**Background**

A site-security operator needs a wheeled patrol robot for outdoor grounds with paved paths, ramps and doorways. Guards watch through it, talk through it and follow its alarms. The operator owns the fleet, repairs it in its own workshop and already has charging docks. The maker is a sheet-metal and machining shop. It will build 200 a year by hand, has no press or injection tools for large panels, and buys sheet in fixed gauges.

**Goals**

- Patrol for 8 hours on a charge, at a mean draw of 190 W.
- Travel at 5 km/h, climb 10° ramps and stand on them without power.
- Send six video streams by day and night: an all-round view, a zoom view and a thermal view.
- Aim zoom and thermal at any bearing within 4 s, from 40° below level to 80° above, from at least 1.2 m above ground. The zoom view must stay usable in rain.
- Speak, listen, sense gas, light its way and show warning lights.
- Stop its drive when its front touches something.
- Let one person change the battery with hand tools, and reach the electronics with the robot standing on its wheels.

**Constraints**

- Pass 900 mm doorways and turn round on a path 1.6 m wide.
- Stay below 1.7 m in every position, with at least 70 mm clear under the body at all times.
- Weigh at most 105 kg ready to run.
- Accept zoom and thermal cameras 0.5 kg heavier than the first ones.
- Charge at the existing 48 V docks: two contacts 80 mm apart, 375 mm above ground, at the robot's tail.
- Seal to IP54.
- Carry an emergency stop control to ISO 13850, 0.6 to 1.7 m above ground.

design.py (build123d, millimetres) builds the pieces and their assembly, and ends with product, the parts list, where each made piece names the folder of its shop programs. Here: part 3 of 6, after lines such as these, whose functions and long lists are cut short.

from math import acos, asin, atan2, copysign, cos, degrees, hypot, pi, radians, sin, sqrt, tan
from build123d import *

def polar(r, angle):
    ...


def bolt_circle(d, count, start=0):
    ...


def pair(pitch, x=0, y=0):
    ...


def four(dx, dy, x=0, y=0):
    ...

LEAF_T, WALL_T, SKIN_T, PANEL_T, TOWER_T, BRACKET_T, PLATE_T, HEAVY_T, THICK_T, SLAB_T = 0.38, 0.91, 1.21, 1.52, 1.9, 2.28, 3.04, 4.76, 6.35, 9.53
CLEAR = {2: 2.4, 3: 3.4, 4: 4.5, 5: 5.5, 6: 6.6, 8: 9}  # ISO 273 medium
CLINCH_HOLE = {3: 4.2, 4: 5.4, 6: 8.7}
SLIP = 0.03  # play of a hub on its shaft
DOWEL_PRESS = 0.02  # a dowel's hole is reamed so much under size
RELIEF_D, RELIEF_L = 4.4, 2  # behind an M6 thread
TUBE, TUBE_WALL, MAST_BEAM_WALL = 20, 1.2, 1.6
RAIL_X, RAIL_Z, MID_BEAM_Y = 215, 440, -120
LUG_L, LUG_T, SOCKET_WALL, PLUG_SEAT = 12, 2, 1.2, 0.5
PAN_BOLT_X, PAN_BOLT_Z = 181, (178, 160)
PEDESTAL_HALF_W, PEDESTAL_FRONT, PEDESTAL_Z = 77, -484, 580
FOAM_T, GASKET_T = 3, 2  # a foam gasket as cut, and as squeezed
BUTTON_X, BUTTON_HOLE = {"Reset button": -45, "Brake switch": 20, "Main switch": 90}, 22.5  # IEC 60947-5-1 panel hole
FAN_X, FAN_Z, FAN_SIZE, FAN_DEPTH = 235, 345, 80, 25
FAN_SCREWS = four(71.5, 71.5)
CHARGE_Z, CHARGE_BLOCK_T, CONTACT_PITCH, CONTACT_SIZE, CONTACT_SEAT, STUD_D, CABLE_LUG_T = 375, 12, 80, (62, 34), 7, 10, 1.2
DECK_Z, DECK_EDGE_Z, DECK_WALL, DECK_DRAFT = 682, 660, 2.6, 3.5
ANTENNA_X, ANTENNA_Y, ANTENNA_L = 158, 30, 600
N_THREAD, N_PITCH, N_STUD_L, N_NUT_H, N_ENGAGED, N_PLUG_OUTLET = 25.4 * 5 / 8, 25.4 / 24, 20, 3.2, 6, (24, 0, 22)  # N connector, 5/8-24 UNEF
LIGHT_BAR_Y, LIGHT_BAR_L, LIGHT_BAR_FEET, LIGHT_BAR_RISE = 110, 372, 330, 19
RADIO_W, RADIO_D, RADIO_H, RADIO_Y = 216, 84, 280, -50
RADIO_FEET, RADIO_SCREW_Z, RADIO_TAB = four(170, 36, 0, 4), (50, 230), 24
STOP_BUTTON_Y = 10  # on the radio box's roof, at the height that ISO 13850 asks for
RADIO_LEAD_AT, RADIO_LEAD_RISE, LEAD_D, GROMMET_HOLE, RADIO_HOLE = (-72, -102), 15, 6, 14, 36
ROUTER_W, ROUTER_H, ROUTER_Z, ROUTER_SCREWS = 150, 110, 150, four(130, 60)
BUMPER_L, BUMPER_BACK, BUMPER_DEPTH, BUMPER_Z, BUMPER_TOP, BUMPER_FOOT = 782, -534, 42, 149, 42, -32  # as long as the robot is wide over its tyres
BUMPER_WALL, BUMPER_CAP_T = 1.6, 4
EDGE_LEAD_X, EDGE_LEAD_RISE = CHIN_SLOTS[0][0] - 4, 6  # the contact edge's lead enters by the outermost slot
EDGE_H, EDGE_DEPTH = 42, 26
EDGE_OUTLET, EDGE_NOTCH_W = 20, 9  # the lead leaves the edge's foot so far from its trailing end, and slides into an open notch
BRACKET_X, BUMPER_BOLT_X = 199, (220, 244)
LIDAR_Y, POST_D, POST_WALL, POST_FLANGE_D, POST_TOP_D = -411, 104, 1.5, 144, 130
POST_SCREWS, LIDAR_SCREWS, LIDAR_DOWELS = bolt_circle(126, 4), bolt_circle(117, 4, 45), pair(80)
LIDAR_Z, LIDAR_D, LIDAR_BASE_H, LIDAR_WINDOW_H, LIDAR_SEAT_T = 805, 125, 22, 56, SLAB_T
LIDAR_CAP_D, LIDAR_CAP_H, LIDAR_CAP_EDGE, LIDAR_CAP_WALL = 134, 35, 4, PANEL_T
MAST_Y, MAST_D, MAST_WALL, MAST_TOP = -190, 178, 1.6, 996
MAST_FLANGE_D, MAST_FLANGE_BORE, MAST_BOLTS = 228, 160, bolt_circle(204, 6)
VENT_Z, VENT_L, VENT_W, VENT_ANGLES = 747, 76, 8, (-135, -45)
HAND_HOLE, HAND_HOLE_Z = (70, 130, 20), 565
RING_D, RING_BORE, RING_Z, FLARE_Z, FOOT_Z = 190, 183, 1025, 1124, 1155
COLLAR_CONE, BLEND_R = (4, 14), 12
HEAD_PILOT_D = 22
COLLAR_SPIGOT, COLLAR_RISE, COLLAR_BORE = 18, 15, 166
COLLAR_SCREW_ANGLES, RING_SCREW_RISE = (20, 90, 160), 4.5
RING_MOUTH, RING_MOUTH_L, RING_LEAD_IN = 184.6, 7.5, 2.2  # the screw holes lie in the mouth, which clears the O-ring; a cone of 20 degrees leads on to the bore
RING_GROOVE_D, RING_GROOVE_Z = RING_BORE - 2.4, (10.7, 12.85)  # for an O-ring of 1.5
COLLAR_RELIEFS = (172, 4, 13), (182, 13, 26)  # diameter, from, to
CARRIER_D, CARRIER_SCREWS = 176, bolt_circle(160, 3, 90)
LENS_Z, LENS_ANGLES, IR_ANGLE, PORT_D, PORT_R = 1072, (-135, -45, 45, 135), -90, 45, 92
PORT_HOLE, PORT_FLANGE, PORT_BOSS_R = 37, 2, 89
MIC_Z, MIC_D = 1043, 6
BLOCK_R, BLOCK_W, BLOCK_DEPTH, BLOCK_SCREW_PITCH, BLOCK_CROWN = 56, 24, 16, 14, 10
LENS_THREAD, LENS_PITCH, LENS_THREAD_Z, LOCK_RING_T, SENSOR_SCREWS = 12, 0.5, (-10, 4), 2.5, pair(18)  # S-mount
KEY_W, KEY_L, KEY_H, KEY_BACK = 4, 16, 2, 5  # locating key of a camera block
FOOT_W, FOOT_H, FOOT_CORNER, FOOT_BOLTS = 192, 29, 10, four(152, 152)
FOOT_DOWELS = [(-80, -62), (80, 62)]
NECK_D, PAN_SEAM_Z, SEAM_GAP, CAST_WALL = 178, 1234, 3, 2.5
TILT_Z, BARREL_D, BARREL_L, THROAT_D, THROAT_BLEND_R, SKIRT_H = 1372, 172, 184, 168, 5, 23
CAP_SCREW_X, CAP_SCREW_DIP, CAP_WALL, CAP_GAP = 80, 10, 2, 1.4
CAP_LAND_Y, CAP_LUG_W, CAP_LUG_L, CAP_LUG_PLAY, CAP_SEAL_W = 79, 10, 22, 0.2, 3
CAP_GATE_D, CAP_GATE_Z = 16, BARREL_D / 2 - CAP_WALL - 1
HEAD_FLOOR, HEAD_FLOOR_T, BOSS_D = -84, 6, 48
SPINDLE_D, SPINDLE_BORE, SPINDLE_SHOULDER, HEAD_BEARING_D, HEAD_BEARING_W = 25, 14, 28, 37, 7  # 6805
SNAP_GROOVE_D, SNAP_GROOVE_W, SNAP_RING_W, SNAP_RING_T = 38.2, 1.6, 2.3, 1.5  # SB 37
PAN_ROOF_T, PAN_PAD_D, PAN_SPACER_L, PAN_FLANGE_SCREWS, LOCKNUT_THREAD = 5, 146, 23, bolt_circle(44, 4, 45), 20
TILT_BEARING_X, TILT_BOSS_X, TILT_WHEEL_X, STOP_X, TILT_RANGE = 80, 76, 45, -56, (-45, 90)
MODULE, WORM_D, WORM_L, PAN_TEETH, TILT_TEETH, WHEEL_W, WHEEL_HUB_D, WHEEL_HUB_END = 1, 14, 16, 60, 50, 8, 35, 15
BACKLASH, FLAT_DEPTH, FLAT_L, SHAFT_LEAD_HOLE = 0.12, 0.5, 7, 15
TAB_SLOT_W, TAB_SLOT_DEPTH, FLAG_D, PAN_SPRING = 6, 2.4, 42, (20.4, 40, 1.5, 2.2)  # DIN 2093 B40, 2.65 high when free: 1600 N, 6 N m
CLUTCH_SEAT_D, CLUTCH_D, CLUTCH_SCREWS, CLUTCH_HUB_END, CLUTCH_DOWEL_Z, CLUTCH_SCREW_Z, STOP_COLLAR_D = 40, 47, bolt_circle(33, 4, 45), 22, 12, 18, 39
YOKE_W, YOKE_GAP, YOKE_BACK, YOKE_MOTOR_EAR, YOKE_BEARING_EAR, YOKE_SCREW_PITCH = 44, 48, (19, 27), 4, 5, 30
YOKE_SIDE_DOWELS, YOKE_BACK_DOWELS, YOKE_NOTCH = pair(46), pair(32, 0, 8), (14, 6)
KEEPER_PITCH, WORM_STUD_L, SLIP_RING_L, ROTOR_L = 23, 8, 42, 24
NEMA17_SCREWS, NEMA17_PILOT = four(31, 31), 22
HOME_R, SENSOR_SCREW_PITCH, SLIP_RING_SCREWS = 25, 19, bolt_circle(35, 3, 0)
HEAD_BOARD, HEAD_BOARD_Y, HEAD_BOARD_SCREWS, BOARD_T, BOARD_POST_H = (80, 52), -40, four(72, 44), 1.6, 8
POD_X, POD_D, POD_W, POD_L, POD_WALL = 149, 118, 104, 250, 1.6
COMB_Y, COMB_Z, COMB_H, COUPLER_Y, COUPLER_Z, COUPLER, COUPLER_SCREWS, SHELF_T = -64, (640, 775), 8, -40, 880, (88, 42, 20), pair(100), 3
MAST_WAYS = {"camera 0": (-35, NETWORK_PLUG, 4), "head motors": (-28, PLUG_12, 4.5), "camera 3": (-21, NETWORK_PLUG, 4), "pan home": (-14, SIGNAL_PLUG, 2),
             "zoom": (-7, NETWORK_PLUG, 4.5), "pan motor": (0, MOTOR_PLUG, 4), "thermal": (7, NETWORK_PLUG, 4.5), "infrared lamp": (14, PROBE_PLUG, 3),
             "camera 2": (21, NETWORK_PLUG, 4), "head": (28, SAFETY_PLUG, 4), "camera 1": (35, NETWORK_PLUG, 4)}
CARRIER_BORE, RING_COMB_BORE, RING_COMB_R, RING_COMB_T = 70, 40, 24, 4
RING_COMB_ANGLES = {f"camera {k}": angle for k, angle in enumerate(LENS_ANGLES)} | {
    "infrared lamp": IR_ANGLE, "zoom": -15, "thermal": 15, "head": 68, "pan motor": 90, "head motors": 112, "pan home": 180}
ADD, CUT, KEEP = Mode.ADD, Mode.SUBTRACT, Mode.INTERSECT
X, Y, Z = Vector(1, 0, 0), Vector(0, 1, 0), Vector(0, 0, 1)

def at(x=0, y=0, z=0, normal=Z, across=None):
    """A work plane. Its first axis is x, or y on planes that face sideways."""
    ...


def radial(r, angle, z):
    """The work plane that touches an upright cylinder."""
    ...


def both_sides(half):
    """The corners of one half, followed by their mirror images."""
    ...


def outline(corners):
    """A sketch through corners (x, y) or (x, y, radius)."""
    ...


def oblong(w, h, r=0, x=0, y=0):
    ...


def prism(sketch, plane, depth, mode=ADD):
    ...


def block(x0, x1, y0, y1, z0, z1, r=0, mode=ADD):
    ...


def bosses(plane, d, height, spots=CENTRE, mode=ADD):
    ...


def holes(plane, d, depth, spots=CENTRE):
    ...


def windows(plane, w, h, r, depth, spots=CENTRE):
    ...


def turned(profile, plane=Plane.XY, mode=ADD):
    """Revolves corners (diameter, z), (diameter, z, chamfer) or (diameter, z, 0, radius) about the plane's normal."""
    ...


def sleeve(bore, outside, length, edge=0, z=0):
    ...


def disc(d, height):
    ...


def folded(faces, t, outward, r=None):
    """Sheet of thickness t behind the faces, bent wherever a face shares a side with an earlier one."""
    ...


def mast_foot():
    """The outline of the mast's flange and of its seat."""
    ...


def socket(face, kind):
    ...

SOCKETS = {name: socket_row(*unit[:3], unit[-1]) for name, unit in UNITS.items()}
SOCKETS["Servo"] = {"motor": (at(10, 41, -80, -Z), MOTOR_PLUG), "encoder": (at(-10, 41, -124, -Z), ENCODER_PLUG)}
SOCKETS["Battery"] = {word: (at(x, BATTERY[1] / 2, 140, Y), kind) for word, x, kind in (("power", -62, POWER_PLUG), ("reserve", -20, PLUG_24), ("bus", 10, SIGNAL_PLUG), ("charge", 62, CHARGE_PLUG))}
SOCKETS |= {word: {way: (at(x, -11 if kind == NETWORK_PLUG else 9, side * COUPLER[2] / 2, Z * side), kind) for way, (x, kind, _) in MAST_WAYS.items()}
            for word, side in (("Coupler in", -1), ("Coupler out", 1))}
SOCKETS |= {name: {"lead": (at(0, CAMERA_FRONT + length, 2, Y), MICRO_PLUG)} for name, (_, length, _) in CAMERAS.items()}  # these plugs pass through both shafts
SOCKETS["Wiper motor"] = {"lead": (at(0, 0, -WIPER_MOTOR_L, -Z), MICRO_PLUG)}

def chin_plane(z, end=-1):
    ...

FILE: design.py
def make_main_switch():
    with BuildPart() as p:
        turned([(0, -42), (46, -42, 2), (46, 0), (22, 0), (22, 10, 1), (0, 10)])
        block(-3.5, 3.5, -9, 9, 10, 28, 3)
    return p.part


def make_switch_nut():
    return sleeve(22, 30, 5, 0.5)


def make_fan():
    with BuildPart() as p:
        prism(oblong(FAN_SIZE, FAN_SIZE, 4), at(), FAN_DEPTH)
        turned([(32, 0), (FAN_SIZE - 4, 0), (FAN_SIZE - 4, FAN_DEPTH), (32, FAN_DEPTH)], mode=CUT)
        for w, h in ((FAN_SIZE, 3), (3, FAN_SIZE)):
            prism(oblong(w, h), at(z=FAN_DEPTH), -3)
        for k in range(7):
            prism(outline([(-9, -8), (-7.5, -8), (9, 8), (7.5, 8)]), radial(12, k * 360 / 7, 11), 23)
        holes(at(z=FAN_DEPTH), CLEAR[4], FAN_DEPTH, FAN_SCREWS)
    return p.part


def make_fan_filter():
    with BuildPart() as p:
        prism(oblong(FAN_SIZE + 6, FAN_SIZE + 6, 6), at(), 7)
        windows(at(z=7), 62, 6, 2, 7, [(0, 9 * k) for k in range(-3, 4)])
        holes(at(z=7), CLEAR[4], 7, FAN_SCREWS)
        holes(at(z=GASKET_T), FAN_SIZE + 2.4, GASKET_T)
    return p.part


def make_filter_mat():
    return disc(FAN_SIZE + 2, FOAM_T)


def make_charge_block():
    """The contacts lie sunk in it, with a rib between them."""
    with BuildPart() as p:
        face = at(z=CHARGE_BLOCK_T)
        prism(oblong(2 * CONTACT_PITCH + 20, 46, 6), at(), CHARGE_BLOCK_T)
        windows(face, *(size + 0.6 for size in CONTACT_SIZE), 4.3, CHARGE_BLOCK_T - CONTACT_SEAT, pair(CONTACT_PITCH))
        holes(face, CLEAR[4], CHARGE_BLOCK_T, pair(2 * CONTACT_PITCH + 4))
        holes(face, STUD_D + 0.2, CHARGE_BLOCK_T, pair(CONTACT_PITCH))
    return p.part


def countersinks(plane, d, depth, spots):
    """Seats for ISO 10642 heads."""
    for spot in spots:
        turned([(0, 0), (2.24 * d, 0), (CLEAR[d], (CLEAR[d] - 2.24 * d) / 2), (CLEAR[d], -depth), (0, -depth)], Plane(plane.location * Pos(*spot)), CUT)


def make_charge_contact():
    with BuildPart() as p:
        prism(oblong(*CONTACT_SIZE, 4), at(), PLATE_T)
        holes(at(z=PLATE_T), 8, PLATE_T)
    return p.part


def make_charge_stud():
    """Soldered into its contact. The nut clamps the cable lug on its shoulder, metal to metal."""
    with BuildPart() as p:
        turned([(0, -11), (6, -11, 0.7), (6, -RELIEF_L), (RELIEF_D, -RELIEF_L), (RELIEF_D, 0), (STUD_D, 0), (STUD_D, CONTACT_SEAT), (7.9, CONTACT_SEAT), (7.9, CONTACT_SEAT + PLATE_T, 0.3), (0, CONTACT_SEAT + PLATE_T)])
    return p.part


LUG_BARREL = (14, 0, 12)


def make_cable_lug():
    x, _, height = LUG_BARREL
    with BuildPart() as p:
        bosses(at(), 14, CABLE_LUG_T)
        block(0, x, -3, 3, 0, CABLE_LUG_T)
        bosses(at(x), 6.5, height)
        holes(at(z=CABLE_LUG_T), 6.4, CABLE_LUG_T)
    return p.part


# ---------------------------------------------------------------- deck fittings
def make_antenna_base():
    with BuildPart() as p:
        turned([(0, -N_STUD_L), (N_THREAD, -N_STUD_L, 0.6), (N_THREAD, 0), (42, 0), (42, 5, 1), (21, 5), (21, 22), (23, 22), (23, 38), (20, 38), (20, 58), (0, 58)])
        prism(outline(bolt_circle(32, 6)), at(z=5), 11)
    return p.part


def make_antenna_nut():
    with BuildPart() as p:
        prism(outline(bolt_circle(19 / cos(pi / 6), 6)), at(), N_NUT_H)
        holes(at(z=N_NUT_H), N_THREAD, N_NUT_H)
    return p.part


def make_antenna_plug():
    reach, _, height = N_PLUG_OUTLET
    with BuildPart() as p:
        turned([(N_THREAD, 0), (20, 0, 0.5), (20, 15, 0.5), (13, 15), (13, height + 6, 0.5), (0, height + 6), (0, N_ENGAGED + 1), (N_THREAD, N_ENGAGED + 1)])
        bosses(at(0, 0, height, X), 6, reach)
    return p.part


def make_antenna_rod():
    with BuildPart() as p:
        turned([(0, 58), (19, 58), (19, ANTENNA_L - 22), (17, ANTENNA_L - 22), (17, ANTENNA_L - 20), (23, ANTENNA_L - 20), (23, ANTENNA_L, 2), (0, ANTENNA_L)])
    return p.part


def make_satellite_antenna():
    with BuildPart() as p:
        turned([(0, -14), (16, -14, 1), (16, 0), (50, 0), (48, 14, 4), (0, 14)])
    return p.part


def make_light_bar_base():
    with BuildPart() as p:
        for side in (-1, 1):
            x = side * LIGHT_BAR_FEET / 2
            block(x - 38, x + 38, -20, 20, 0, 3, 6)
            bosses(at(x), 12, 8)
            prism(outline([(x + side * u, v) for u, v in ((28, 3), (33, 3), (26, LIGHT_BAR_RISE), (26, 38), (21, 38), (21, LIGHT_BAR_RISE))]), at(0, 14, 0, -Y), 28)
            holes(at(x, 0, 0, -Z), 5, 7)
        prism(oblong(LIGHT_BAR_L, 56, 10), at(z=LIGHT_BAR_RISE), 2)
    return p.part


def make_light_bar_lens():
    with BuildPart() as p:
        block(0.5, LIGHT_BAR_L / 2, -28, 28, LIGHT_BAR_RISE + 2, 40, 10)
        fillet(p.edges().group_by(Axis.Z)[-1], 6)
    return p.part


def make_radio_chassis():
    """Front wall, floor and roof of the box behind the mast, with a tab each side for its cover, which the roof overhangs."""
    w, y0, y1 = RADIO_W / 2 - WALL_T, -RADIO_D / 2, RADIO_D / 2 - 2 * SKIN_T - 1
    with BuildPart() as p:
        folded([both_sides([(w, y0, 0), (w, y0, RADIO_H)]),
                both_sides([(w - 0.3, y0, 0), (w - 0.3, y1, 0)]), both_sides([(w + 3, y0, RADIO_H), (w + 3, 2 - y0, RADIO_H, 3)]),
                *[[(x, y0, 2), (x, y0 + RADIO_TAB, 2), (x, y0 + RADIO_TAB, RADIO_H - 2), (x, y0, RADIO_H - 2)] for x in (-w, w)]], SKIN_T, -Y)
        holes(at(z=SKIN_T), RADIO_HOLE, SKIN_T)
        holes(at(0, STOP_BUTTON_Y, RADIO_H), BUTTON_HOLE, SKIN_T)
        holes(at(z=SKIN_T), CLINCH_HOLE[4], SKIN_T, RADIO_FEET)
        holes(at(w, 0, 0, X), CLINCH_HOLE[3], 2 * w, [(y0 + RADIO_TAB - 9, z) for z in RADIO_SCREW_Z])
        holes(at(0, y0, ROUTER_Z, -Y), CLEAR[4], SKIN_T, ROUTER_SCREWS)
    return p.part


def make_radio_cover():
    w, y, top = RADIO_W / 2, RADIO_D / 2, RADIO_H - SKIN_T - 0.3
    with BuildPart() as p:
        folded([both_sides([(w, y, 0.5), (w, y, top)]), *[[(x, y, 0.5), (x, -y, 0.5), (x, -y, top, 3), (x, y, top)] for x in (-w, w)]], WALL_T, Y)
        holes(at(w, 0, 0, X), CLEAR[3], 2 * w, [(RADIO_TAB - 9 - y, z) for z in RADIO_SCREW_Z])
        holes(at(-w, 0, RADIO_LEAD_RISE, -X), GROMMET_HOLE, WALL_T)
    return p.part


def grommet(wall, hole=GROMMET_HOLE, bore=LEAD_D):
    with BuildPart() as p:
        turned([(bore + 3, -wall - 2), (hole + 2.4, -wall - 2, 1), (hole + 2.4, -wall), (hole, -wall), (hole, 0), (hole + 5, 0), (hole + 5, 2, 1), (bore + 3, 2), (bore, -wall)])
    return p.part


def make_radio_grommet():
    return grommet(DECK_WALL + SKIN_T, RADIO_HOLE, 28)


def make_deck_grommet():
    return grommet(DECK_WALL)


def make_cover_grommet():
    return grommet(SKIN_T)


def make_router():
    with BuildPart() as p:
        prism(oblong(ROUTER_W, ROUTER_H, 4), at(), 45)
        holes(at(normal=-Z), 4, 8, ROUTER_SCREWS)
        bosses(at(0, ROUTER_H / 2, 30, Y), 8, 10, pair(40))
        windows(at(0, ROUTER_H / 2, 30, Y), 15, 12, 0, 8, [(-55, 0), (0, 0), (55, 0)])
    return p.part


# ---------------------------------------------------------------- bumper
def bumper_section():
    """Across the beam: forward from its back, and up from the middle of the contact edge."""
    return outline([(0, BUMPER_FOOT + 8, 3), (BUMPER_DEPTH, BUMPER_FOOT, 3), (BUMPER_DEPTH, BUMPER_TOP - 19, 3), (BUMPER_DEPTH - 6, BUMPER_TOP - 19, 1),
                    (BUMPER_DEPTH - 14, BUMPER_TOP, 12), (0, BUMPER_TOP, 3)])


def bumper_hollow(play=0):
    w, front = BUMPER_WALL + play, BUMPER_DEPTH - BUMPER_WALL - play
    return outline([(w, BUMPER_FOOT + 7.6 + w, 1), (front, BUMPER_FOOT + 0.4 + w, 1), (front, -10 - w, 1), (front - 6, -10 - w, 2), (front - 6, 10 + w, 2), (front, 10 + w, 1),
                    (front, BUMPER_TOP - 19 - w, 1), (front - 5.4, BUMPER_TOP - 19 - w, 3), (front - 13.4, BUMPER_TOP - w, 10), (w, BUMPER_TOP - w, 1)])


def make_bumper_beam():
    with BuildPart() as p:
        start = at(z=-BUMPER_L / 2)
        prism(bumper_section(), start, BUMPER_L)
        prism(bumper_hollow(), start, BUMPER_L, CUT)
        prism(oblong(4, 20, 0.5, BUMPER_DEPTH - 4), start, BUMPER_L, CUT)  # T slot of the contact edge
        prism(oblong(4, 13, 0, BUMPER_DEPTH - 1), start, BUMPER_L, CUT)
        bolts = [(0, side * z) for z in BUMPER_BOLT_X for side in (-1, 1)]
        holes(at(BUMPER_DEPTH - 6, 0, 0, X), 12, BUMPER_WALL, bolts)
        windows(at(BUMPER_DEPTH - 6, 0, BUMPER_L / 2, X), EDGE_NOTCH_W, 2 * EDGE_OUTLET + EDGE_NOTCH_W, 4, BUMPER_WALL)
        holes(at(BUMPER_WALL, 0, 0, X), CLEAR[6], BUMPER_WALL, bolts)
        holes(at(0, 0, -EDGE_LEAD_X, -X), GROMMET_HOLE, BUMPER_WALL)
    return p.part


def make_contact_edge():
    x, h = BUMPER_DEPTH, EDGE_H / 2
    half = [(x - 5.6, 9.6), (x - 2, 9.6), (x - 2, 6.2), (x, 6.2), (x, h), (x + EDGE_DEPTH, h - 2, 15)]
    with BuildPart() as p:
        prism(outline(half + [(c[0], -c[1], *c[2:]) for c in reversed(half)]), at(z=-BUMPER_L / 2), BUMPER_L)
        prism(oblong(EDGE_DEPTH - 8, EDGE_H - 14, 8, x + EDGE_DEPTH / 2), at(z=4 - BUMPER_L / 2), BUMPER_L - 8, CUT)
    return p.part


def bumper_cap(way):
    with BuildPart() as p:
        prism(bumper_section(), at(), way * BUMPER_CAP_T)
        prism(bumper_hollow(0.15), at(), -way * 10)
        prism(oblong(22, 52, 6, 16, 8), at(), -way * 10, CUT)
    return p.part


def make_left_bumper_cap():
    return bumper_cap(-1)


def make_right_bumper_cap():
    return bumper_cap(1)


def bumper_bracket(side):
    upper, lower = (chin_plane(z).origin for z in (PAN_BOLT_Z[0] + 16, PAN_BOLT_Z[1] - 14))
    x, inner, outer = side * BRACKET_X, side * (PAN_BOLT_X - 12), side * (BUMPER_BOLT_X[1] + 12)
    back, z0, z1 = BUMPER_BACK + PLATE_T, BUMPER_Z - 16, BUMPER_Z + 26
    with BuildPart() as p:
        folded([[(x, upper.Y, upper.Z), (x, lower.Y, lower.Z), (x, lower.Y - lower.Z + z0, z0, 5), (x, back, z0), (x, back, z1), (x, back + 14, z1, 5), (x, upper.Y - 10, upper.Z - 10, 3)],
                [(x, upper.Y, upper.Z), (x, lower.Y, lower.Z), (inner, lower.Y, lower.Z, 4), (inner, upper.Y, upper.Z, 4)],
                [(x, back, z0), (x, back, z1), (outer, back, z1, 4), (outer, back, z0, 4)]], PLATE_T, X * side)
        for z in PAN_BOLT_Z:
            holes(chin_plane(z).offset(PLATE_T), CLEAR[6], PLATE_T, [(side * PAN_BOLT_X, 0)])
        holes(at(0, back, BUMPER_Z, Y), CLINCH_HOLE[6], PLATE_T, [(side * u, 0) for u in BUMPER_BOLT_X])
    return p.part


def make_left_bumper_bracket():
    return bumper_bracket(1)


def make_right_bumper_bracket():
    return bumper_bracket(-1)

# ---------------------------------------------------------------- lidar
def make_post_flange():
    with BuildPart() as p:
        bosses(at(), POST_FLANGE_D, HEAVY_T)
        holes(at(z=HEAVY_T), POST_D - 14, HEAVY_T)
        holes(at(z=HEAVY_T), CLEAR[4], HEAVY_T, POST_SCREWS)
    return p.part


def make_lidar_post():
    return sleeve(POST_D - 2 * POST_WALL, POST_D, LIDAR_Z - LIDAR_SEAT_T - PEDESTAL_Z - HEAVY_T)


def make_lidar_seat():
    with BuildPart() as p:
        bosses(at(z=-LIDAR_SEAT_T), POST_TOP_D, LIDAR_SEAT_T)
        with BuildSketch():
            Circle(POST_D / 2 - 6)
            with Locations(*LIDAR_DOWELS):
                Rectangle(16, 16, mode=CUT)
        extrude(amount=-LIDAR_SEAT_T, mode=CUT)
        holes(at(), CLEAR[4], LIDAR_SEAT_T, LIDAR_SCREWS)
        holes(at(), 4 - DOWEL_PRESS, LIDAR_SEAT_T, LIDAR_DOWELS)
    return p.part


def make_lidar():
    roof = LIDAR_BASE_H + LIDAR_WINDOW_H
    top = roof + LIDAR_CAP_H - LIDAR_CAP_WALL
    with BuildPart() as p:
        turned([(0, -10), (16, -10), (16, 0), (LIDAR_D, 0, 2), (LIDAR_D, LIDAR_BASE_H), (90, LIDAR_BASE_H), (90, roof), (LIDAR_D, roof), (LIDAR_D, top, 3), (0, top)])
        holes(at(normal=-Z), 4, 10, LIDAR_SCREWS)
        holes(at(normal=-Z), 4.1, 7, LIDAR_DOWELS)
        holes(at(z=top), 6, 10)
    return p.part


def make_lidar_window():
    return sleeve(LIDAR_D - 7, LIDAR_D - 1, LIDAR_WINDOW_H, z=LIDAR_BASE_H)


def make_lidar_cap():
    with BuildPart() as p:
        bosses(at(), LIDAR_CAP_D, LIDAR_CAP_H)
        fillet(p.edges().sort_by(Axis.Z)[-1], LIDAR_CAP_EDGE)
        offset(amount=-LIDAR_CAP_WALL, openings=p.faces().sort_by(Axis.Z)[0])
        holes(at(z=LIDAR_CAP_H), CLEAR[6], LIDAR_CAP_WALL)
    return p.part


# ---------------------------------------------------------------- mast and camera ring
MAST_FOOT_Z = RAIL_Z + TUBE + HEAVY_T
MAST_BASE_Z = MAST_FOOT_Z + THICK_T
CARRIER_Z = RING_Z + COLLAR_RISE - 1
BLOCK_H = LENS_Z - CARRIER_Z


def make_mast_flange():
    with BuildPart() as p:
        prism(mast_foot(), at(), THICK_T)
        holes(at(z=THICK_T), MAST_FLANGE_BORE, THICK_T)
        holes(at(z=THICK_T), CLEAR[6], THICK_T, MAST_BOLTS)
        block(-24, 24, 38, MAST_FLANGE_BORE / 2 + 5, 0, THICK_T, 5)
        holes(at(z=THICK_T), 4, THICK_T, pair(24, 0, 48))
    return p.part


def make_mast():
    with BuildPart() as p:
        add(sleeve(MAST_D - 2 * MAST_WALL, MAST_D, MAST_TOP - MAST_BASE_Z))
        for angle in VENT_ANGLES:
            windows(radial(MAST_D / 2, angle, VENT_Z - MAST_BASE_Z), VENT_L, VENT_W, 3.5, 16)
        for angle in range(45, 360, 90):  # hand holes under the deck, for the harness
            windows(radial(MAST_D / 2, angle, HAND_HOLE_Z - MAST_BASE_Z), *HAND_HOLE, 16)
        for angle in COLLAR_SCREW_ANGLES:
            holes(radial(MAST_D / 2, angle, MAST_TOP - MAST_BASE_Z - COLLAR_SPIGOT / 2), CLEAR[4], 5)
    return p.part


def make_mast_seal():
    """A soft lip under the deck's hole, which is 5 wider all round than the mast; it slides up with the deck."""
    return sleeve(MAST_D - 2.2, MAST_D + 24, FOAM_T)


def make_vent_filter():
    with BuildPart() as p:
        revolve(Plane.XZ.rotated((0, 0, -30)) * oblong(2, 20, 0, MAST_D / 2 - MAST_WALL - 1), Axis.Z, 60)
    return p.part


def make_gas_stand():
    top = VENT_Z - MAST_BASE_Z + 30
    with BuildPart() as p:
        folded([both_sides([(22, 28, 0), (22, 28, top, 4)]), both_sides([(22, 28, 0), (22, 58, 0, 4)])], BRACKET_T, -Y)
        holes(at(z=BRACKET_T), CLEAR[4], BRACKET_T, pair(24, 0, 48))
        holes(at(0, 28, top - 30, -Y), CLEAR[4], BRACKET_T, pair(24))
    return p.part


def make_gas_sensor():
    with BuildPart() as p:
        prism(oblong(80, 56, 5), at(), 26)
        bosses(at(z=26), 20, 10, [(-25, 0), (0, 0), (25, 0)])
        holes(at(normal=-Z), 4, 8, pair(24))
    return p.part


def mast_segment(back, inset=0):
    """The mast's bore in front of y = back, less room for adhesive."""
    with BuildSketch() as sketch:
        Circle(MAST_D / 2 - MAST_WALL - 0.04 - inset)
        add(oblong(MAST_D, MAST_D, 0, 0, back - MAST_D / 2), mode=KEEP)
    return sketch.sketch


def make_lead_comb():
    """Bonded in the mast. Each lead snaps into a slot that grips it."""
    with BuildPart() as p:
        prism(mast_segment(COMB_Y + 4), at(), COMB_H)
        prism(mast_segment(COMB_Y - 6, 3), at(), COMB_H, CUT)
        for x, _, d in MAST_WAYS.values():
            holes(at(x, COMB_Y, COMB_H), d, COMB_H)
            block(x - 0.35 * d, x + 0.35 * d, COMB_Y, COMB_Y + 5, 0, COMB_H, mode=CUT)
    return p.part


def make_coupler_shelf():
    """Bonded in the mast by its skirt. Behind it the gas sensor lifts out."""
    width, depth, _ = COUPLER
    with BuildPart() as p:
        prism(mast_segment(COUPLER_Y + depth / 2 + 5), at(), -12)
        prism(mast_segment(0, 2), at(z=-SHELF_T), -12, CUT)
        windows(at(0, COUPLER_Y), width + 1, depth + 1, 2, SHELF_T)
        holes(at(0, COUPLER_Y), CLEAR[4], SHELF_T, COUPLER_SCREWS)
    return p.part


def make_coupler_block():
    width, depth, height = COUPLER
    with BuildPart() as p:
        prism(oblong(width, depth, 2), at(z=-height / 2), height)
        prism(oblong(width + 2 * LUG_L, 16, 3), at(), LUG_T)
        holes(at(z=LUG_T), CLEAR[4], LUG_T, COUPLER_SCREWS)
        for face, kind in (*SOCKETS["Coupler in"].values(), *SOCKETS["Coupler out"].values()):
            socket(face, kind)
    return p.part


def make_mast_collar():
    seam, ledge = RING_Z - MAST_TOP, CARRIER_Z - HEAVY_T - MAST_TOP
    lower, land, upper, top = MAST_D - 2 * MAST_WALL - 0.4, RING_MOUTH - 0.2, RING_BORE - 0.2, seam + COLLAR_RISE
    step, low, high = (seam + z for z in (RING_MOUTH_L - 0.2, *RING_GROOVE_Z))
    with BuildPart() as p:
        turned([(COLLAR_BORE, -COLLAR_SPIGOT), (lower, -COLLAR_SPIGOT, 1), (lower, 0), (MAST_D, 0), (MAST_D, COLLAR_CONE[0], 0, BLEND_R), (RING_D, COLLAR_CONE[1], 0, BLEND_R),
                (RING_D, seam, 0.5), (land, seam), (land, step, 0.4), (upper, step), (upper, low), (RING_GROOVE_D, low), (RING_GROOVE_D, high), (upper, high),
                (upper, top, 0.7), (CARRIER_D + 0.4, top, 0.4), (CARRIER_D + 0.4, ledge), (152, ledge), (152, ledge - 8), (COLLAR_BORE, ledge - 8)])
        for d, z0, z1 in COLLAR_RELIEFS:
            holes(at(z=z1), d, z1 - z0)
        holes(at(z=ledge), 3, 8, CARRIER_SCREWS)
        for angle in COLLAR_SCREW_ANGLES:
            holes(radial(lower / 2, angle, -COLLAR_SPIGOT / 2), 4, 6)
            holes(radial(land / 2, angle + 12, seam + RING_SCREW_RISE), 4, 10)
    return p.part


def block_plane(angle):
    """The foot of a camera block on the carrier; the lens looks along its -y."""
    return at(*polar(BLOCK_R, angle), 0, Z, Vector(*polar(1, angle + 90)))


def make_camera_carrier():
    with BuildPart() as p:
        bosses(at(z=-HEAVY_T), CARRIER_D, HEAVY_T)
        holes(at(), CARRIER_BORE, HEAVY_T)
        holes(at(), 32, HEAVY_T, [polar(BLOCK_R + 2, angle) for angle in (0, 90, 180)])
        holes(at(), CLEAR[3], HEAVY_T, CARRIER_SCREWS)
        for angle in (*LENS_ANGLES, IR_ANGLE):
            seat = block_plane(angle)
            windows(seat, KEY_L + 4, KEY_W + 0.2, 1.7, KEY_H + 0.3, [(0, KEY_BACK)])
            countersinks(Plane(seat.origin - Z * HEAVY_T, seat.x_dir, -Z), 3, HEAVY_T, pair(BLOCK_SCREW_PITCH, 0, 3))
    return p.part


def make_ring_comb():
    """Bonded on the camera carrier, it bears the weight of the loops below. The plugs pass its middle, and the leads snap into its slots."""
    with BuildPart() as p:
        bosses(at(), CARRIER_BORE + 14, RING_COMB_T)
        holes(at(z=RING_COMB_T), RING_COMB_BORE, RING_COMB_T)
        for way, angle in RING_COMB_ANGLES.items():
            d, seat = MAST_WAYS[way][2], at(*polar(RING_COMB_R, angle), RING_COMB_T, Z, Vector(*polar(1, angle)))
            holes(seat, d, RING_COMB_T)
            windows(seat, 8, 0.7 * d, 0, RING_COMB_T, [(-4, 0)])
    return p.part


def make_camera_block():
    """A lens holder that the sensor board shuts. The lens is focused in its thread, and locked by its ring."""
    with BuildPart() as p:
        prism(oblong(BLOCK_W, BLOCK_DEPTH), at(), BLOCK_H + BLOCK_CROWN)
        prism(oblong(KEY_L, KEY_W, 0, 0, KEY_BACK), at(), -KEY_H)
        back = at(0, BLOCK_DEPTH / 2, BLOCK_H, Y)
        holes(back, LENS_THREAD, BLOCK_DEPTH)
        holes(back, 2, 7, SENSOR_SCREWS)
        holes(at(normal=-Z), 3, 9, pair(BLOCK_SCREW_PITCH, 0, 3))
    return p.part


def make_lock_ring():
    return sleeve(LENS_THREAD, 20, LOCK_RING_T)


def make_ring_lens():
    start, end = LENS_THREAD_Z
    with BuildPart() as p:
        turned([(0, start), (LENS_THREAD, start, 0.3), (LENS_THREAD, end), (18, end), (18, 9), (22, 11), (22, 21, 0.5), (17, 21), (17, 20), (10, 21.5), (0, 22)])
    return p.part


def make_sensor_board():
    with BuildPart() as p:
        prism(oblong(26, 32, 2), at(), BOARD_T)
        block(-6, 6, -3, 3, BOARD_T, 6)
        holes(at(z=BOARD_T), CLEAR[2], BOARD_T, SENSOR_SCREWS)
    return p.part


def make_infrared_lamp():
    with BuildPart() as p:
        turned([(0, -BLOCK_DEPTH - 4), (LENS_THREAD, -BLOCK_DEPTH - 4, 0.3), (LENS_THREAD, 0), (18, 0), (26, 12), (26, 21, 0.5), (22, 21), (8, 12), (0, 14)])
    return p.part


def make_lamp_baffle():
    """Squeezed between the infrared lamp and its port, it keeps the lamp's light out of the ring."""
    return sleeve(22, 35, 6)


def make_lens_port():
    """Its flange is bonded on a spot face of the ring, and its spigot centres it."""
    inside, spigot = PORT_BOSS_R - PORT_R, PORT_HOLE - 0.1
    with BuildPart() as p:
        turned([(24, inside), (spigot, inside, 0.5), (spigot, 0), (PORT_D - 0.3, 0), (PORT_D - 0.3, PORT_FLANGE, 0.3), (33, PORT_FLANGE, 0.3), (33, -0.5), (24, -0.5)])
    return p.part


def make_port_glass():
    return disc(32, 2)


def make_microphone():
    return disc(MIC_D - 0.1, 4)


def dowel_holes(z, spots):
    for x, y in spots:
        turned([(0, 0), (4 - DOWEL_PRESS, 0), (4 - DOWEL_PRESS, -7.5), (0, -8.7)], at(x, y, z), CUT)


def ring_casting(stock=0):
    """The camera ring, flaring into the square seat of the head; stock lies on its two ends."""
    eye, flare, top = LENS_Z - RING_Z, FLARE_Z - RING_Z, FOOT_Z - RING_Z
    with BuildPart() as p:
        square = (at(z=top) * oblong(FOOT_W, FOOT_W, FOOT_CORNER)).face()
        arcs = [Edge.make_three_point_arc(*[Vector((e @ u).X, (e @ u).Y).normalized() * RING_D / 2 + Z * flare for u in (0, 0.5, 1)]) for e in square.edges()]
        loft([Face(Wire(arcs)), square], ruled=True)
        bosses(at(z=-stock), RING_D, flare + stock)
        fillet(p.edges().filter_by_position(Axis.Z, flare - 0.1, flare + 0.1), BLEND_R)
        if stock:
            extrude(square, stock, dir=Z)
        holes(at(z=top + stock), RING_BORE, top + stock - eye)
        holes(at(z=eye), RING_BORE - 2, eye + stock)  # the die's two cores meet at the ports' bosses
        for angle in (*LENS_ANGLES, IR_ANGLE):
            add(radial(PORT_BOSS_R, angle, eye) * disc(PORT_D + 5, 4) & disc(RING_BORE + 1, top))
    return p.part


def make_ring_housing():
    with BuildPart() as p:
        add(ring_casting())
        turned([(0, 0), (RING_MOUTH, 0), (RING_MOUTH, RING_MOUTH_L), (RING_BORE, RING_MOUTH_L + RING_LEAD_IN), (RING_BORE, COLLAR_RISE + 2), (0, COLLAR_RISE + 2)], mode=CUT)
        for angle in (*LENS_ANGLES, IR_ANGLE):
            holes(radial(RING_D / 2, angle, LENS_Z - RING_Z), PORT_D, RING_D / 2 - PORT_R)
            holes(radial(RING_D / 2, angle, LENS_Z - RING_Z), PORT_HOLE, 12)
        holes(radial(RING_D / 2, IR_ANGLE, MIC_Z - RING_Z), MIC_D, 6)
        for angle in COLLAR_SCREW_ANGLES:
            holes(radial(RING_D / 2, angle + 12, RING_SCREW_RISE), CLEAR[4], 6)
        holes(at(z=FOOT_Z - RING_Z), 6, 14.5, FOOT_BOLTS)
        dowel_holes(FOOT_Z - RING_Z, FOOT_DOWELS)
    return p.part


# ---------------------------------------------------------------- pan base and head
PAN_ROOF = PAN_SEAM_Z - PAN_ROOF_T - FOOT_Z  # heights from here on are above the foot
PAN_LOWER_BEARING = PAN_ROOF + 4
PAN_UPPER_BEARING = PAN_LOWER_BEARING + HEAD_BEARING_W + PAN_SPACER_L
PAN_CIRCLIP = PAN_UPPER_BEARING + HEAD_BEARING_W
PAN_FLANGE = TILT_Z + HEAD_FLOOR - HEAD_FLOOR_T - FOOT_Z
PAN_BOSS_TOP = PAN_FLANGE - 6
PAN_WHEEL = PAN_ROOF - YOKE_W / 2
PAN_FLAG, PAN_WASHER = PAN_WHEEL - WHEEL_W / 2, PAN_WHEEL + WHEEL_HUB_END + PANEL_T  # their upper faces
PAN_SEAT, TAB_SLOT_END = PAN_FLAG - PANEL_T, PAN_WASHER + 4
PAN_CENTRES, TILT_CENTRES = ((MODULE * teeth + WORM_D) / 2 for teeth in (PAN_TEETH, TILT_TEETH))
PAN_YOKE_SCREWS, PAN_YOKE_DOWELS = ([(PAN_CENTRES + sum(YOKE_BACK) / 2, y) for y, _ in spots] for spots in (pair(YOKE_SCREW_PITCH), YOKE_SIDE_DOWELS))


def pan_base_casting(stock=0):
    seam, inside = PAN_SEAM_Z - FOOT_Z, FOOT_W / 2 - CAST_WALL
    room = [(inside, 50, 4), (78, 57, 4), (57, 78, 4), (50, inside, 4)]
    with BuildPart() as p:
        prism(oblong(FOOT_W, FOOT_W, FOOT_CORNER), at(z=-stock), FOOT_H + stock)
        fillet(p.edges().group_by(Axis.Z)[-1], 2)
        turned([(0, FOOT_H), (NECK_D, FOOT_H), (NECK_D, seam, 0.8), (NECK_D - 11, seam), (NECK_D - 11, seam + 8), (NECK_D - 17, seam + 8), (NECK_D - 17, seam),
                (BOSS_D, seam, 2), (BOSS_D, PAN_BOSS_TOP + stock), (0, PAN_BOSS_TOP + stock)])
        prism(outline(both_sides([(x, -y, r) for x, y, r in reversed(room)] + room)), at(z=-stock), FOOT_H - CAST_WALL + stock, CUT)
        holes(at(z=PAN_ROOF), NECK_D - 2 * CAST_WALL, PAN_ROOF)
        corners = {(seam, NECK_D - 11), (seam, NECK_D - 17), (FOOT_H, NECK_D), (PAN_ROOF, NECK_D - 2 * CAST_WALL)}
        ceiling = p.faces().filter_by(Axis.Z).filter_by_position(Axis.Z, FOOT_H - CAST_WALL - 0.1, FOOT_H - CAST_WALL + 0.1)[0]
        fillet([*ceiling.outer_wire().edges(), *(e for e in p.edges().filter_by(GeomType.CIRCLE) if (round(e.arc_center.Z, 1), round(2 * e.radius, 1)) in corners)], 1)
        if stock:
            bosses(at(z=PAN_ROOF - stock), PAN_PAD_D, stock)  # the yoke's seat
        holes(at(z=PAN_BOSS_TOP + stock), HEAD_BEARING_D - 4 - 2 * stock, PAN_BOSS_TOP)
    return p.part


def make_pan_base():
    with BuildPart() as p:
        add(pan_base_casting())
        d = HEAD_BEARING_D
        turned([(0, PAN_LOWER_BEARING), (d, PAN_LOWER_BEARING), (d, PAN_CIRCLIP), (SNAP_GROOVE_D, PAN_CIRCLIP), (SNAP_GROOVE_D, PAN_CIRCLIP + SNAP_GROOVE_W),
                (d, PAN_CIRCLIP + SNAP_GROOVE_W), (d, PAN_BOSS_TOP - 0.5), (d + 1, PAN_BOSS_TOP), (0, PAN_BOSS_TOP)], mode=CUT)
        holes(at(z=FOOT_H), CLEAR[6], FOOT_H, FOOT_BOLTS)
        holes(at(z=7), 4.1, 7, FOOT_DOWELS)
        holes(at(z=PAN_ROOF + PAN_ROOF_T), CLEAR[4], PAN_ROOF_T, PAN_YOKE_SCREWS)
        holes(at(z=PAN_ROOF + PAN_ROOF_T), 4 - DOWEL_PRESS, PAN_ROOF_T, PAN_YOKE_DOWELS)
    return p.part


def barrel(inset):
    with BuildPart() as p:
        bosses(at(inset - BARREL_L / 2, 0, 0, X), BARREL_D - 2 * inset, BARREL_L - 2 * inset)
        fillet(p.edges().filter_by(GeomType.CIRCLE), 6 - inset)
    return p.part


def cap_screw_planes():
    y, z = polar(BARREL_D / 2, -CAP_SCREW_DIP)
    return [at(x, side * y, z, (0, side * y, z)) for x in (-CAP_SCREW_X, CAP_SCREW_X) for side in (-1, 1)]


TILT_POSTS, TILT_POST_TOP = pair(YOKE_SCREW_PITCH, TILT_WHEEL_X), -TILT_CENTRES - YOKE_BACK[1]
TILT_DOWELS = [(TILT_WHEEL_X + x, y) for y, x in YOKE_BACK_DOWELS]
BOARD_POSTS = [(x, HEAD_BOARD_Y + y) for x, y in HEAD_BOARD_SCREWS]
CRADLE_SCREWS = [(STOP_X, -20), (STOP_X, 20)]
SKIRT_FOOT = PAN_SEAM_Z + SEAM_GAP - TILT_Z


def head_casting(stock=0):
    """Rain skirt, neck and lower half of the barrel, about the tilt axis."""
    foot, under, wall = SKIRT_FOOT, HEAD_FLOOR - HEAD_FLOOR_T, 2 * CAST_WALL
    with BuildPart() as ribs:
        for side in (-1, 1):
            block(side * TILT_BOSS_X, side * BARREL_L / 2, -BOSS_D / 2, BOSS_D / 2, HEAD_FLOOR - 1, 0)
        for x, side in four(2 * CAP_SCREW_X, 2):  # lands for the cap's lugs
            block(x - CAP_LUG_W / 2, x + CAP_LUG_W / 2, side * (CAP_LAND_Y - 1), side * BARREL_D / 2, -40, 0)
        add(barrel(1) + Cylinder(THROAT_D / 2 - 1, BARREL_D, mode=Mode.PRIVATE), mode=KEEP)
    with BuildPart() as p:
        add(barrel(0))
        turned([(0, foot - stock), (NECK_D, foot - stock), (NECK_D, foot + SKIRT_H, 0, BLEND_R), (THROAT_D, foot + SKIRT_H + 9, 0, BLEND_R), (THROAT_D, 0), (0, 0)])
        fillet(p.edges().filter_by(GeomType.BSPLINE), THROAT_BLEND_R)
        add(barrel(CAST_WALL), mode=CUT)
        split(bisect_by=Plane.XY, keep=Keep.BOTTOM)
        holes(at(), THROAT_D - wall, -HEAD_FLOOR)
        turned([(0, foot - stock), (NECK_D - wall, foot - stock), (NECK_D - wall, foot + SKIRT_H - 1), (THROAT_D - wall, foot + SKIRT_H + 8), (THROAT_D - wall, under + 1),
                (60, under + 1), (60, under - stock), (0, under - stock)], mode=CUT)
        add(ribs.part)
        for side in (-1, 1):
            end = at(side * BARREL_L / 2, 0, 0, X * side)
            bosses(end.offset(TILT_BOSS_X - BARREL_L / 2), BOSS_D, BARREL_L / 2 - TILT_BOSS_X)
            holes(end, HEAD_BEARING_D - 4, 20)
        bosses(at(z=HEAD_FLOOR), 11, TILT_POST_TOP - HEAD_FLOOR + stock, TILT_POSTS)
        bosses(at(z=HEAD_FLOOR), 9, TILT_POST_TOP - HEAD_FLOOR + stock, TILT_DOWELS)
        bosses(at(z=HEAD_FLOOR), 7, BOARD_POST_H, BOARD_POSTS)
    return p.part


def make_head_housing():
    with BuildPart() as p:
        add(head_casting())
        holes(at(BARREL_L / 2, 0, 0, X), HEAD_BEARING_D, BARREL_L)  # both bearing seats are broached through in line, so snap rings are their shoulders
        for side in (-1, 1):
            holes(at(side * TILT_BEARING_X, 0, 0, X * side), SNAP_GROOVE_D, SNAP_GROOVE_W)
            turned([(0, -0.4), (HEAD_BEARING_D, -0.4), (HEAD_BEARING_D + 0.8, 0), (0, 0)], at(side * BARREL_L / 2, 0, 0, X * side), CUT)
        floor = at(z=HEAD_FLOOR)
        holes(floor, HEAD_PILOT_D, HEAD_FLOOR_T)
        holes(floor, CLEAR[4], HEAD_FLOOR_T, PAN_FLANGE_SCREWS)
        holes(floor, 4, HEAD_FLOOR_T, CRADLE_SCREWS)
        holes(at(z=TILT_POST_TOP), 4, 12, TILT_POSTS)
        dowel_holes(TILT_POST_TOP, TILT_DOWELS)
        windows(at(), CAP_LUG_W, 2, 0, CAP_LUG_L + 1, four(2 * CAP_SCREW_X, 2 * CAP_LAND_Y - 2))
        holes(floor.offset(BOARD_POST_H), 3, 8, BOARD_POSTS)
        for plane in cap_screw_planes():
            holes(plane, CLEAR[4], 8)
    return p.part


def cap_casting(stock=0):
    """Its four lugs go between the housing's lands; stock lies on their outer faces."""
    with BuildPart() as lugs:
        for x, side in four(2 * CAP_SCREW_X, 2):
            for face, z in ((CAP_LAND_Y - CAP_LUG_PLAY + stock, -CAP_LUG_L), (BARREL_D / 2, CAP_GAP)):
                block(x - CAP_LUG_W / 2, x + CAP_LUG_W / 2, side * (CAP_LAND_Y - 8), side * face, z, 48)
        add(barrel(1), mode=KEEP)
    with BuildPart() as p:
        add(barrel(0))
        add(barrel(CAP_WALL), mode=CUT)
        split(bisect_by=at(z=CAP_GAP))
        holes(at(BARREL_L / 2, 0, 0, X), BOSS_D + 2 * CAP_GAP, BARREL_L)
        add(lugs.part)
        bosses(at(z=CAP_GATE_Z), CAP_GATE_D, CAP_WALL)
    return p.part


def make_head_cap():
    with BuildPart() as p:
        add(cap_casting())
        for plane in cap_screw_planes():
            holes(plane, 4, 16)
    return p.part


def make_cap_seal():
    """Foam tape of 2 along the housing's rim and over its bearing bosses."""
    start = at(-BARREL_L / 2, 0, 0, X)
    with BuildPart() as p:
        prism(oblong(BARREL_L, BARREL_D, 6), at(), 2)
        bosses(start, BOSS_D + 4, BARREL_L)
        split(bisect_by=Plane.XY)
        bosses(start, BOSS_D, BARREL_L, mode=CUT)
        windows(at(z=BOSS_D), BARREL_L - 2 * CAP_SEAL_W, BARREL_D - 2 * CAP_SEAL_W, 3, BOSS_D)
    return p.part


def make_pan_shaft():
    d, seat = SPINDLE_D - 0.01, PAN_SEAT
    with BuildPart() as p:
        turned([(SPINDLE_BORE, seat - 9), (LOCKNUT_THREAD, seat - 9, 0.7), (LOCKNUT_THREAD, seat - 2), (LOCKNUT_THREAD - 1.6, seat - 2), (LOCKNUT_THREAD - 1.6, seat), (d, seat, 0.5),
                (d, PAN_CIRCLIP), (SPINDLE_SHOULDER, PAN_CIRCLIP, 0.3), (SPINDLE_SHOULDER, PAN_FLANGE - 5), (56, PAN_FLANGE - 5, 0.3), (56, PAN_FLANGE, 0.3),
                (22 - SLIP, PAN_FLANGE), (22 - SLIP, PAN_FLANGE + 4, 0.5), (SPINDLE_BORE, PAN_FLANGE + 4)])
        holes(at(z=PAN_FLANGE), 4, 5, PAN_FLANGE_SCREWS)
        windows(radial(SPINDLE_D / 2, 0, seat), TAB_SLOT_W, 2 * (TAB_SLOT_END - seat), 2.5, TAB_SLOT_DEPTH)
    return p.part


def tab_washer(outside):
    """A friction face of the pan wheel. Its tab lies in the shaft's slot."""
    with BuildPart() as p:
        add(sleeve(SPINDLE_D + 0.2, outside, PANEL_T, z=-PANEL_T))
        block(-SPINDLE_D / 2 - 1, TAB_SLOT_DEPTH - SPINDLE_D / 2 - 0.2, 0.06 - TAB_SLOT_W / 2, TAB_SLOT_W / 2 - 0.06, -PANEL_T, 0)
    return p.part


def make_clutch_washer():
    return tab_washer(WHEEL_HUB_D)


def disc_springs(bore, outside, t, height, count=1):
    """As fitted; several lie in series. The first stands on its rim."""
    cone = height - t
    with BuildPart() as p:
        for k in range(count):
            inner, outer = (k * height + cone * (k % 2 == odd) for odd in (0, 1))
            turned([(bore, inner), (bore + 0.6, inner), (outside - 0.6, outer), (outside, outer), (outside, outer + t), (outside - 0.6, outer + t), (bore + 0.6, inner + t), (bore, inner + t)])
    return p.part


def make_wheel_spacer():
    return sleeve(SPINDLE_D + 0.1, SPINDLE_SHOULDER + 0.5, PAN_LOWER_BEARING - PAN_WASHER, 0.3)


def make_home_flag():
    """The washer under the pan wheel. The shaft's slot clocks it, and its vane passes through the home switch."""
    r, root = HOME_R + 1, FLAG_D / 2 - 5
    with BuildPart() as p:
        folded([[(root, -3, 0), (r, -3, 0), (r, 3, 0), (root, 3, 0)], [(r, -3, 0), (r, 3, 0), (r, 3, -12.5), (r, -3, -12.5)]], PANEL_T, Z)
        add(tab_washer(FLAG_D))
    return p.part


def make_pan_inner_spacer():
    return sleeve(SPINDLE_D + 0.1, SPINDLE_SHOULDER + 0.5, PAN_SPACER_L, 0.3)


def make_pan_outer_spacer():
    return sleeve(HEAD_BEARING_D - 4, HEAD_BEARING_D - 0.1, PAN_SPACER_L, 0.3)


LEAD_ANGLE = degrees(asin(MODULE / WORM_D))


def gear_section(teeth):
    """Involute teeth of 20 degrees, with a gap on +x."""
    pitch = MODULE * teeth / 2
    base, root, tip = pitch * cos(radians(20)), pitch - 1.25 * MODULE, pitch + 1.5 * MODULE

    def involute(r):
        return tan(acos(base / r)) - acos(base / r)

    flank = [(r, degrees((pi * MODULE / 2 - BACKLASH) / (2 * pitch) + involute(pitch) - involute(r))) for r in (root, pitch, tip)]
    with BuildSketch() as sketch:
        with BuildLine():
            for k in range(teeth):
                middle = (k + 0.5) * 360 / teeth
                rising, falling = ([polar(r, middle + side * a) for r, a in flank] for side in (-1, 1))
                ThreePointArc(*rising)
                Line(rising[-1], falling[-1])
                ThreePointArc(*falling)
                Line(falling[0], polar(root, middle + 360 / teeth - flank[0][1]))
        make_face()
    return sketch.sketch


def worm_wheel(teeth, bore, hub=0):
    """A stock worm wheel about its middle plane. Its rim is throated round the worm; the hollow flanks are drawn as helical ones"""
    twist = degrees(WHEEL_W * tan(radians(LEAD_ANGLE)) / (MODULE * teeth / 2))
    section = gear_section(teeth).face()
    with BuildPart() as p:
        loft([Pos(0, 0, side * WHEEL_W / 2) * Rot(0, 0, side * twist / 2) * section for side in (-1, 1)], ruled=True)
        Torus((MODULE * teeth + WORM_D) / 2, WORM_D / 2 - MODULE, mode=CUT)
        if hub:
            turned([(0, 0), (hub, 0), (hub, WHEEL_HUB_END, 0.5), (0, WHEEL_HUB_END)])
        holes(at(z=WHEEL_HUB_END), bore, WHEEL_HUB_END + WHEEL_W / 2)
        chamfer([e for e in p.edges().filter_by(GeomType.CIRCLE) if abs(2 * e.radius - bore) < 0.01], 0.3)
    return p.part


def make_pan_wheel():
    return worm_wheel(PAN_TEETH, SPINDLE_D, WHEEL_HUB_D)


TILT_DOWEL_X, TILT_SCREW_X = TILT_WHEEL_X + CLUTCH_DOWEL_Z, TILT_WHEEL_X + CLUTCH_SCREW_Z


def make_tilt_wheel():
    return worm_wheel(TILT_TEETH, CLUTCH_SEAT_D)


def make_clutch_hub():
    """Carries the tilt wheel. A dowel drives the shaft, and a set screw takes up its play."""
    nose, face, seat = 0.5 - WHEEL_W / 2, WHEEL_W / 2, CLUTCH_SEAT_D - 0.05
    with BuildPart() as p:
        turned([(SPINDLE_D, nose, 0.4), (seat, nose, 0.4), (seat, face), (CLUTCH_D, face, 0.3), (CLUTCH_D, face + 4, 0.3), (STOP_COLLAR_D, face + 4),
                (STOP_COLLAR_D, CLUTCH_HUB_END, 0.4), (SPINDLE_D, CLUTCH_HUB_END, 0.4)])
        holes(at(0, 0, nose, -Z), 3, 9, CLUTCH_SCREWS)
        holes(radial(STOP_COLLAR_D / 2, 180, CLUTCH_DOWEL_Z), 4 - DOWEL_PRESS, 9)
        holes(radial(STOP_COLLAR_D / 2, 180, CLUTCH_SCREW_Z), 4, 9)
    return p.part


def make_clutch_plate():
    with BuildPart() as p:
        add(sleeve(SPINDLE_D + 0.4, CLUTCH_D, BRACKET_T))
        holes(at(z=BRACKET_T), 3.2, BRACKET_T, CLUTCH_SCREWS)
    return p.part


WORM_LEAD, WORM_TIP, WORM_ROOT = pi * MODULE, WORM_D + 2 * MODULE, WORM_D - 2.5 * MODULE
WORM_GROOVE = WORM_LEAD / 2 - 2.5 * MODULE * tan(radians(20))  # width at the root
WORM_NUT = -YOKE_GAP / 2 - YOKE_BEARING_EAR


def worm_blank():
    end, half, neck = YOKE_GAP / 2, WORM_L / 2, WORM_ROOT - 1
    with BuildPart() as p:
        turned([(0, WORM_NUT - WORM_STUD_L), (5, WORM_NUT - WORM_STUD_L, 0.6), (5, WORM_NUT - 1), (3.8, WORM_NUT - 1), (3.8, WORM_NUT + 1), (4.99, WORM_NUT + 1),  # M5 and its relief
                (4.99, -end), (8, -end), (8, -half), (WORM_TIP, -half, 1.5), (WORM_TIP, half, 1.5), (neck, half), (neck, end - 2, 0.3), (0, end - 2)])
        holes(at(z=end - 2), 5, 16)
    return p.part


def make_worm():  # one right-hand start
    flare = (WORM_TIP / 2 + 0.2 - WORM_ROOT / 2) * tan(radians(20))
    groove = Plane.XZ * outline([(WORM_ROOT / 2, -WORM_GROOVE / 2), (WORM_TIP / 2 + 0.2, -WORM_GROOVE / 2 - flare), (WORM_TIP / 2 + 0.2, WORM_GROOVE / 2 + flare), (WORM_ROOT / 2, WORM_GROOVE / 2)])
    turn = sweep(groove, Edge.make_helix(WORM_LEAD, WORM_LEAD, WORM_D / 2), is_frenet=True)
    with BuildPart() as p:
        add(worm_blank())
        for k in range(-4, 4):
            add(Pos(0, 0, k * WORM_LEAD) * turn, mode=CUT)
        holes(radial(WORM_ROOT / 2, 180, 16), 3, 5)
    return p.part


def make_worm_yoke():
    """Carries a stepper and the far bearing of its worm, which lies along y; the wheel is toward -x."""
    gap, (inside, back) = YOKE_GAP / 2, YOKE_BACK
    with BuildPart() as p:
        block(-20, back, -gap - YOKE_BEARING_EAR, gap + YOKE_MOTOR_EAR, -YOKE_W / 2, YOKE_W / 2)
        block(-20, inside, -gap, gap, -YOKE_W / 2, YOKE_W / 2, mode=CUT)
        windows(at(-20, 0, 0, -X), 2 * YOKE_GAP, YOKE_NOTCH[0], 0, YOKE_NOTCH[1])  # room for the wheel's rim
        motor, far = at(0, gap + YOKE_MOTOR_EAR, 0, Y), at(0, -gap, 0, Y)
        holes(motor, NEMA17_PILOT, YOKE_MOTOR_EAR)
        holes(motor, CLEAR[3], YOKE_MOTOR_EAR, NEMA17_SCREWS)
        holes(far, 16, YOKE_BEARING_EAR)  # 625 bearing: plates on both faces of the ear keep it, so that it takes the worm's thrust both ways
        holes(at(0, -gap, 0, Y, Z), CLEAR[3], YOKE_BEARING_EAR, pair(KEEPER_PITCH))
        holes(far, 6, YOKE_BEARING_EAR, NEMA17_SCREWS)  # screws and driver pass here
        holes(at(back, 0, 0, X, Z), CLEAR[4], back - inside, pair(YOKE_SCREW_PITCH))
        holes(at(back, 0, 0, X), 4.1, back - inside, YOKE_BACK_DOWELS)
        holes(at((inside + back) / 2, 0, YOKE_W / 2, Z, Y), 4.1, 14, YOKE_SIDE_DOWELS)  # deep enough to drive the dowels on, out of the pan base
        for side in (-1, 1):
            holes(at((inside + back) / 2, 0, side * YOKE_W / 2, Z * side, Y), 4, 11, pair(YOKE_SCREW_PITCH))
    return p.part


def make_keeper_plate():
    """Bears on the whole face of the bearing's outer ring."""
    with BuildPart() as p:
        prism(oblong(KEEPER_PITCH + 9, 20, 6), at(), PANEL_T)
        holes(at(z=PANEL_T), 13, PANEL_T)
        holes(at(z=PANEL_T), CLEAR[3], PANEL_T, pair(KEEPER_PITCH))
    return p.part


def make_stepper():
    with BuildPart() as p:
        prism(oblong(42, 42), at(), -34)
        chamfer(p.edges().filter_by(Axis.Z), 4)
        bosses(at(), NEMA17_PILOT - 0.04, 2)
        block(-26, -21, -8, 8, -33, -25)
        holes(at(), 3, 5, NEMA17_SCREWS)
        holes(at(z=2), 5.1, 30)
    return p.part


def make_stepper_shaft():
    with BuildPart() as p:
        bosses(at(z=-27.9), 4.98, 47.9)
        block(-3, -2, -3, 3, 6, 20, mode=CUT)
    return p.part

def make_slip_ring_plate():
    with BuildPart() as p:
        block(-HOME_R - 8, PAN_CENTRES + YOKE_BACK[1] + 2, -24, 24, 0, -HEAVY_T, 5)
        holes(at(), SPINDLE_BORE, HEAVY_T)
        holes(at(), CLEAR[4], HEAVY_T, PAN_YOKE_SCREWS)
        holes(at(), 3, HEAVY_T, SLIP_RING_SCREWS + [(-HOME_R, side * SENSOR_SCREW_PITCH / 2) for side in (-1, 1)])
    return p.part


def make_slip_ring():
    with BuildPart() as p:
        turned([(0, -SLIP_RING_L), (22, -SLIP_RING_L, 1), (22, -2.4), (44, -2.4), (44, 0), (9.1, 0), (9.1, -28), (0, -28)])
        holes(at(), CLEAR[3], 2.4, SLIP_RING_SCREWS)
    return p.part


def make_slip_ring_rotor():
    with BuildPart() as p:
        turned([(0, -27.9), (9, -27.9), (9, ROTOR_L, 0.5), (0, ROTOR_L)])
    return p.part


def make_rotor_bush():
    return sleeve(8.7, SPINDLE_BORE + 0.4, 8)  # drawn free


def make_home_sensor():
    with BuildPart() as p:
        prism(oblong(12, 26, 2), at(), 2)
        block(-6, 6, -3, 3, 2, 10)
        block(-3, 3, -3, 3, 3, 10, mode=CUT)
        holes(at(z=2, across=Y), CLEAR[3], 2, pair(SENSOR_SCREW_PITCH))
    return p.part


POD_SEAT = POD_X - POD_W / 2
POD_SET_SCREW_X = POD_SEAT + 7
TILT_FLATS = (-POD_SET_SCREW_X, TILT_SCREW_X, POD_SET_SCREW_X)


def make_tilt_shaft():
    with BuildPart() as p:
        end = POD_SET_SCREW_X + 6
        turned([(SPINDLE_BORE + 4, -end), (SPINDLE_D - 0.01, -end, 0.5), (SPINDLE_D - 0.01, end, 0.5), (SPINDLE_BORE + 4, end)], Plane.XY.rotated((0, 0, 180)))
        for z in TILT_FLATS:
            windows(radial(SPINDLE_D / 2, 180, z), 14, FLAT_L, 0, FLAT_DEPTH)
        for z in (STOP_X, TILT_DOWEL_X):  # to come out, the dowels are driven on into the bore
            holes(radial(SPINDLE_D / 2, 180, z), 4, 6)
        holes(radial(SPINDLE_D / 2, 0, 0), SHAFT_LEAD_HOLE, 10)  # the camera leads enter here
    return p.part


def make_shaft_grommet():
    d = SHAFT_LEAD_HOLE
    with BuildPart() as p:
        turned([(d - 3, -5), (d + 0.2, -5, 0.5), (d + 0.2, 0), (d + 3, 0), (d + 3, 1.5, 0.5), (d - 3, 1.5, 0.5)])
    return p.part
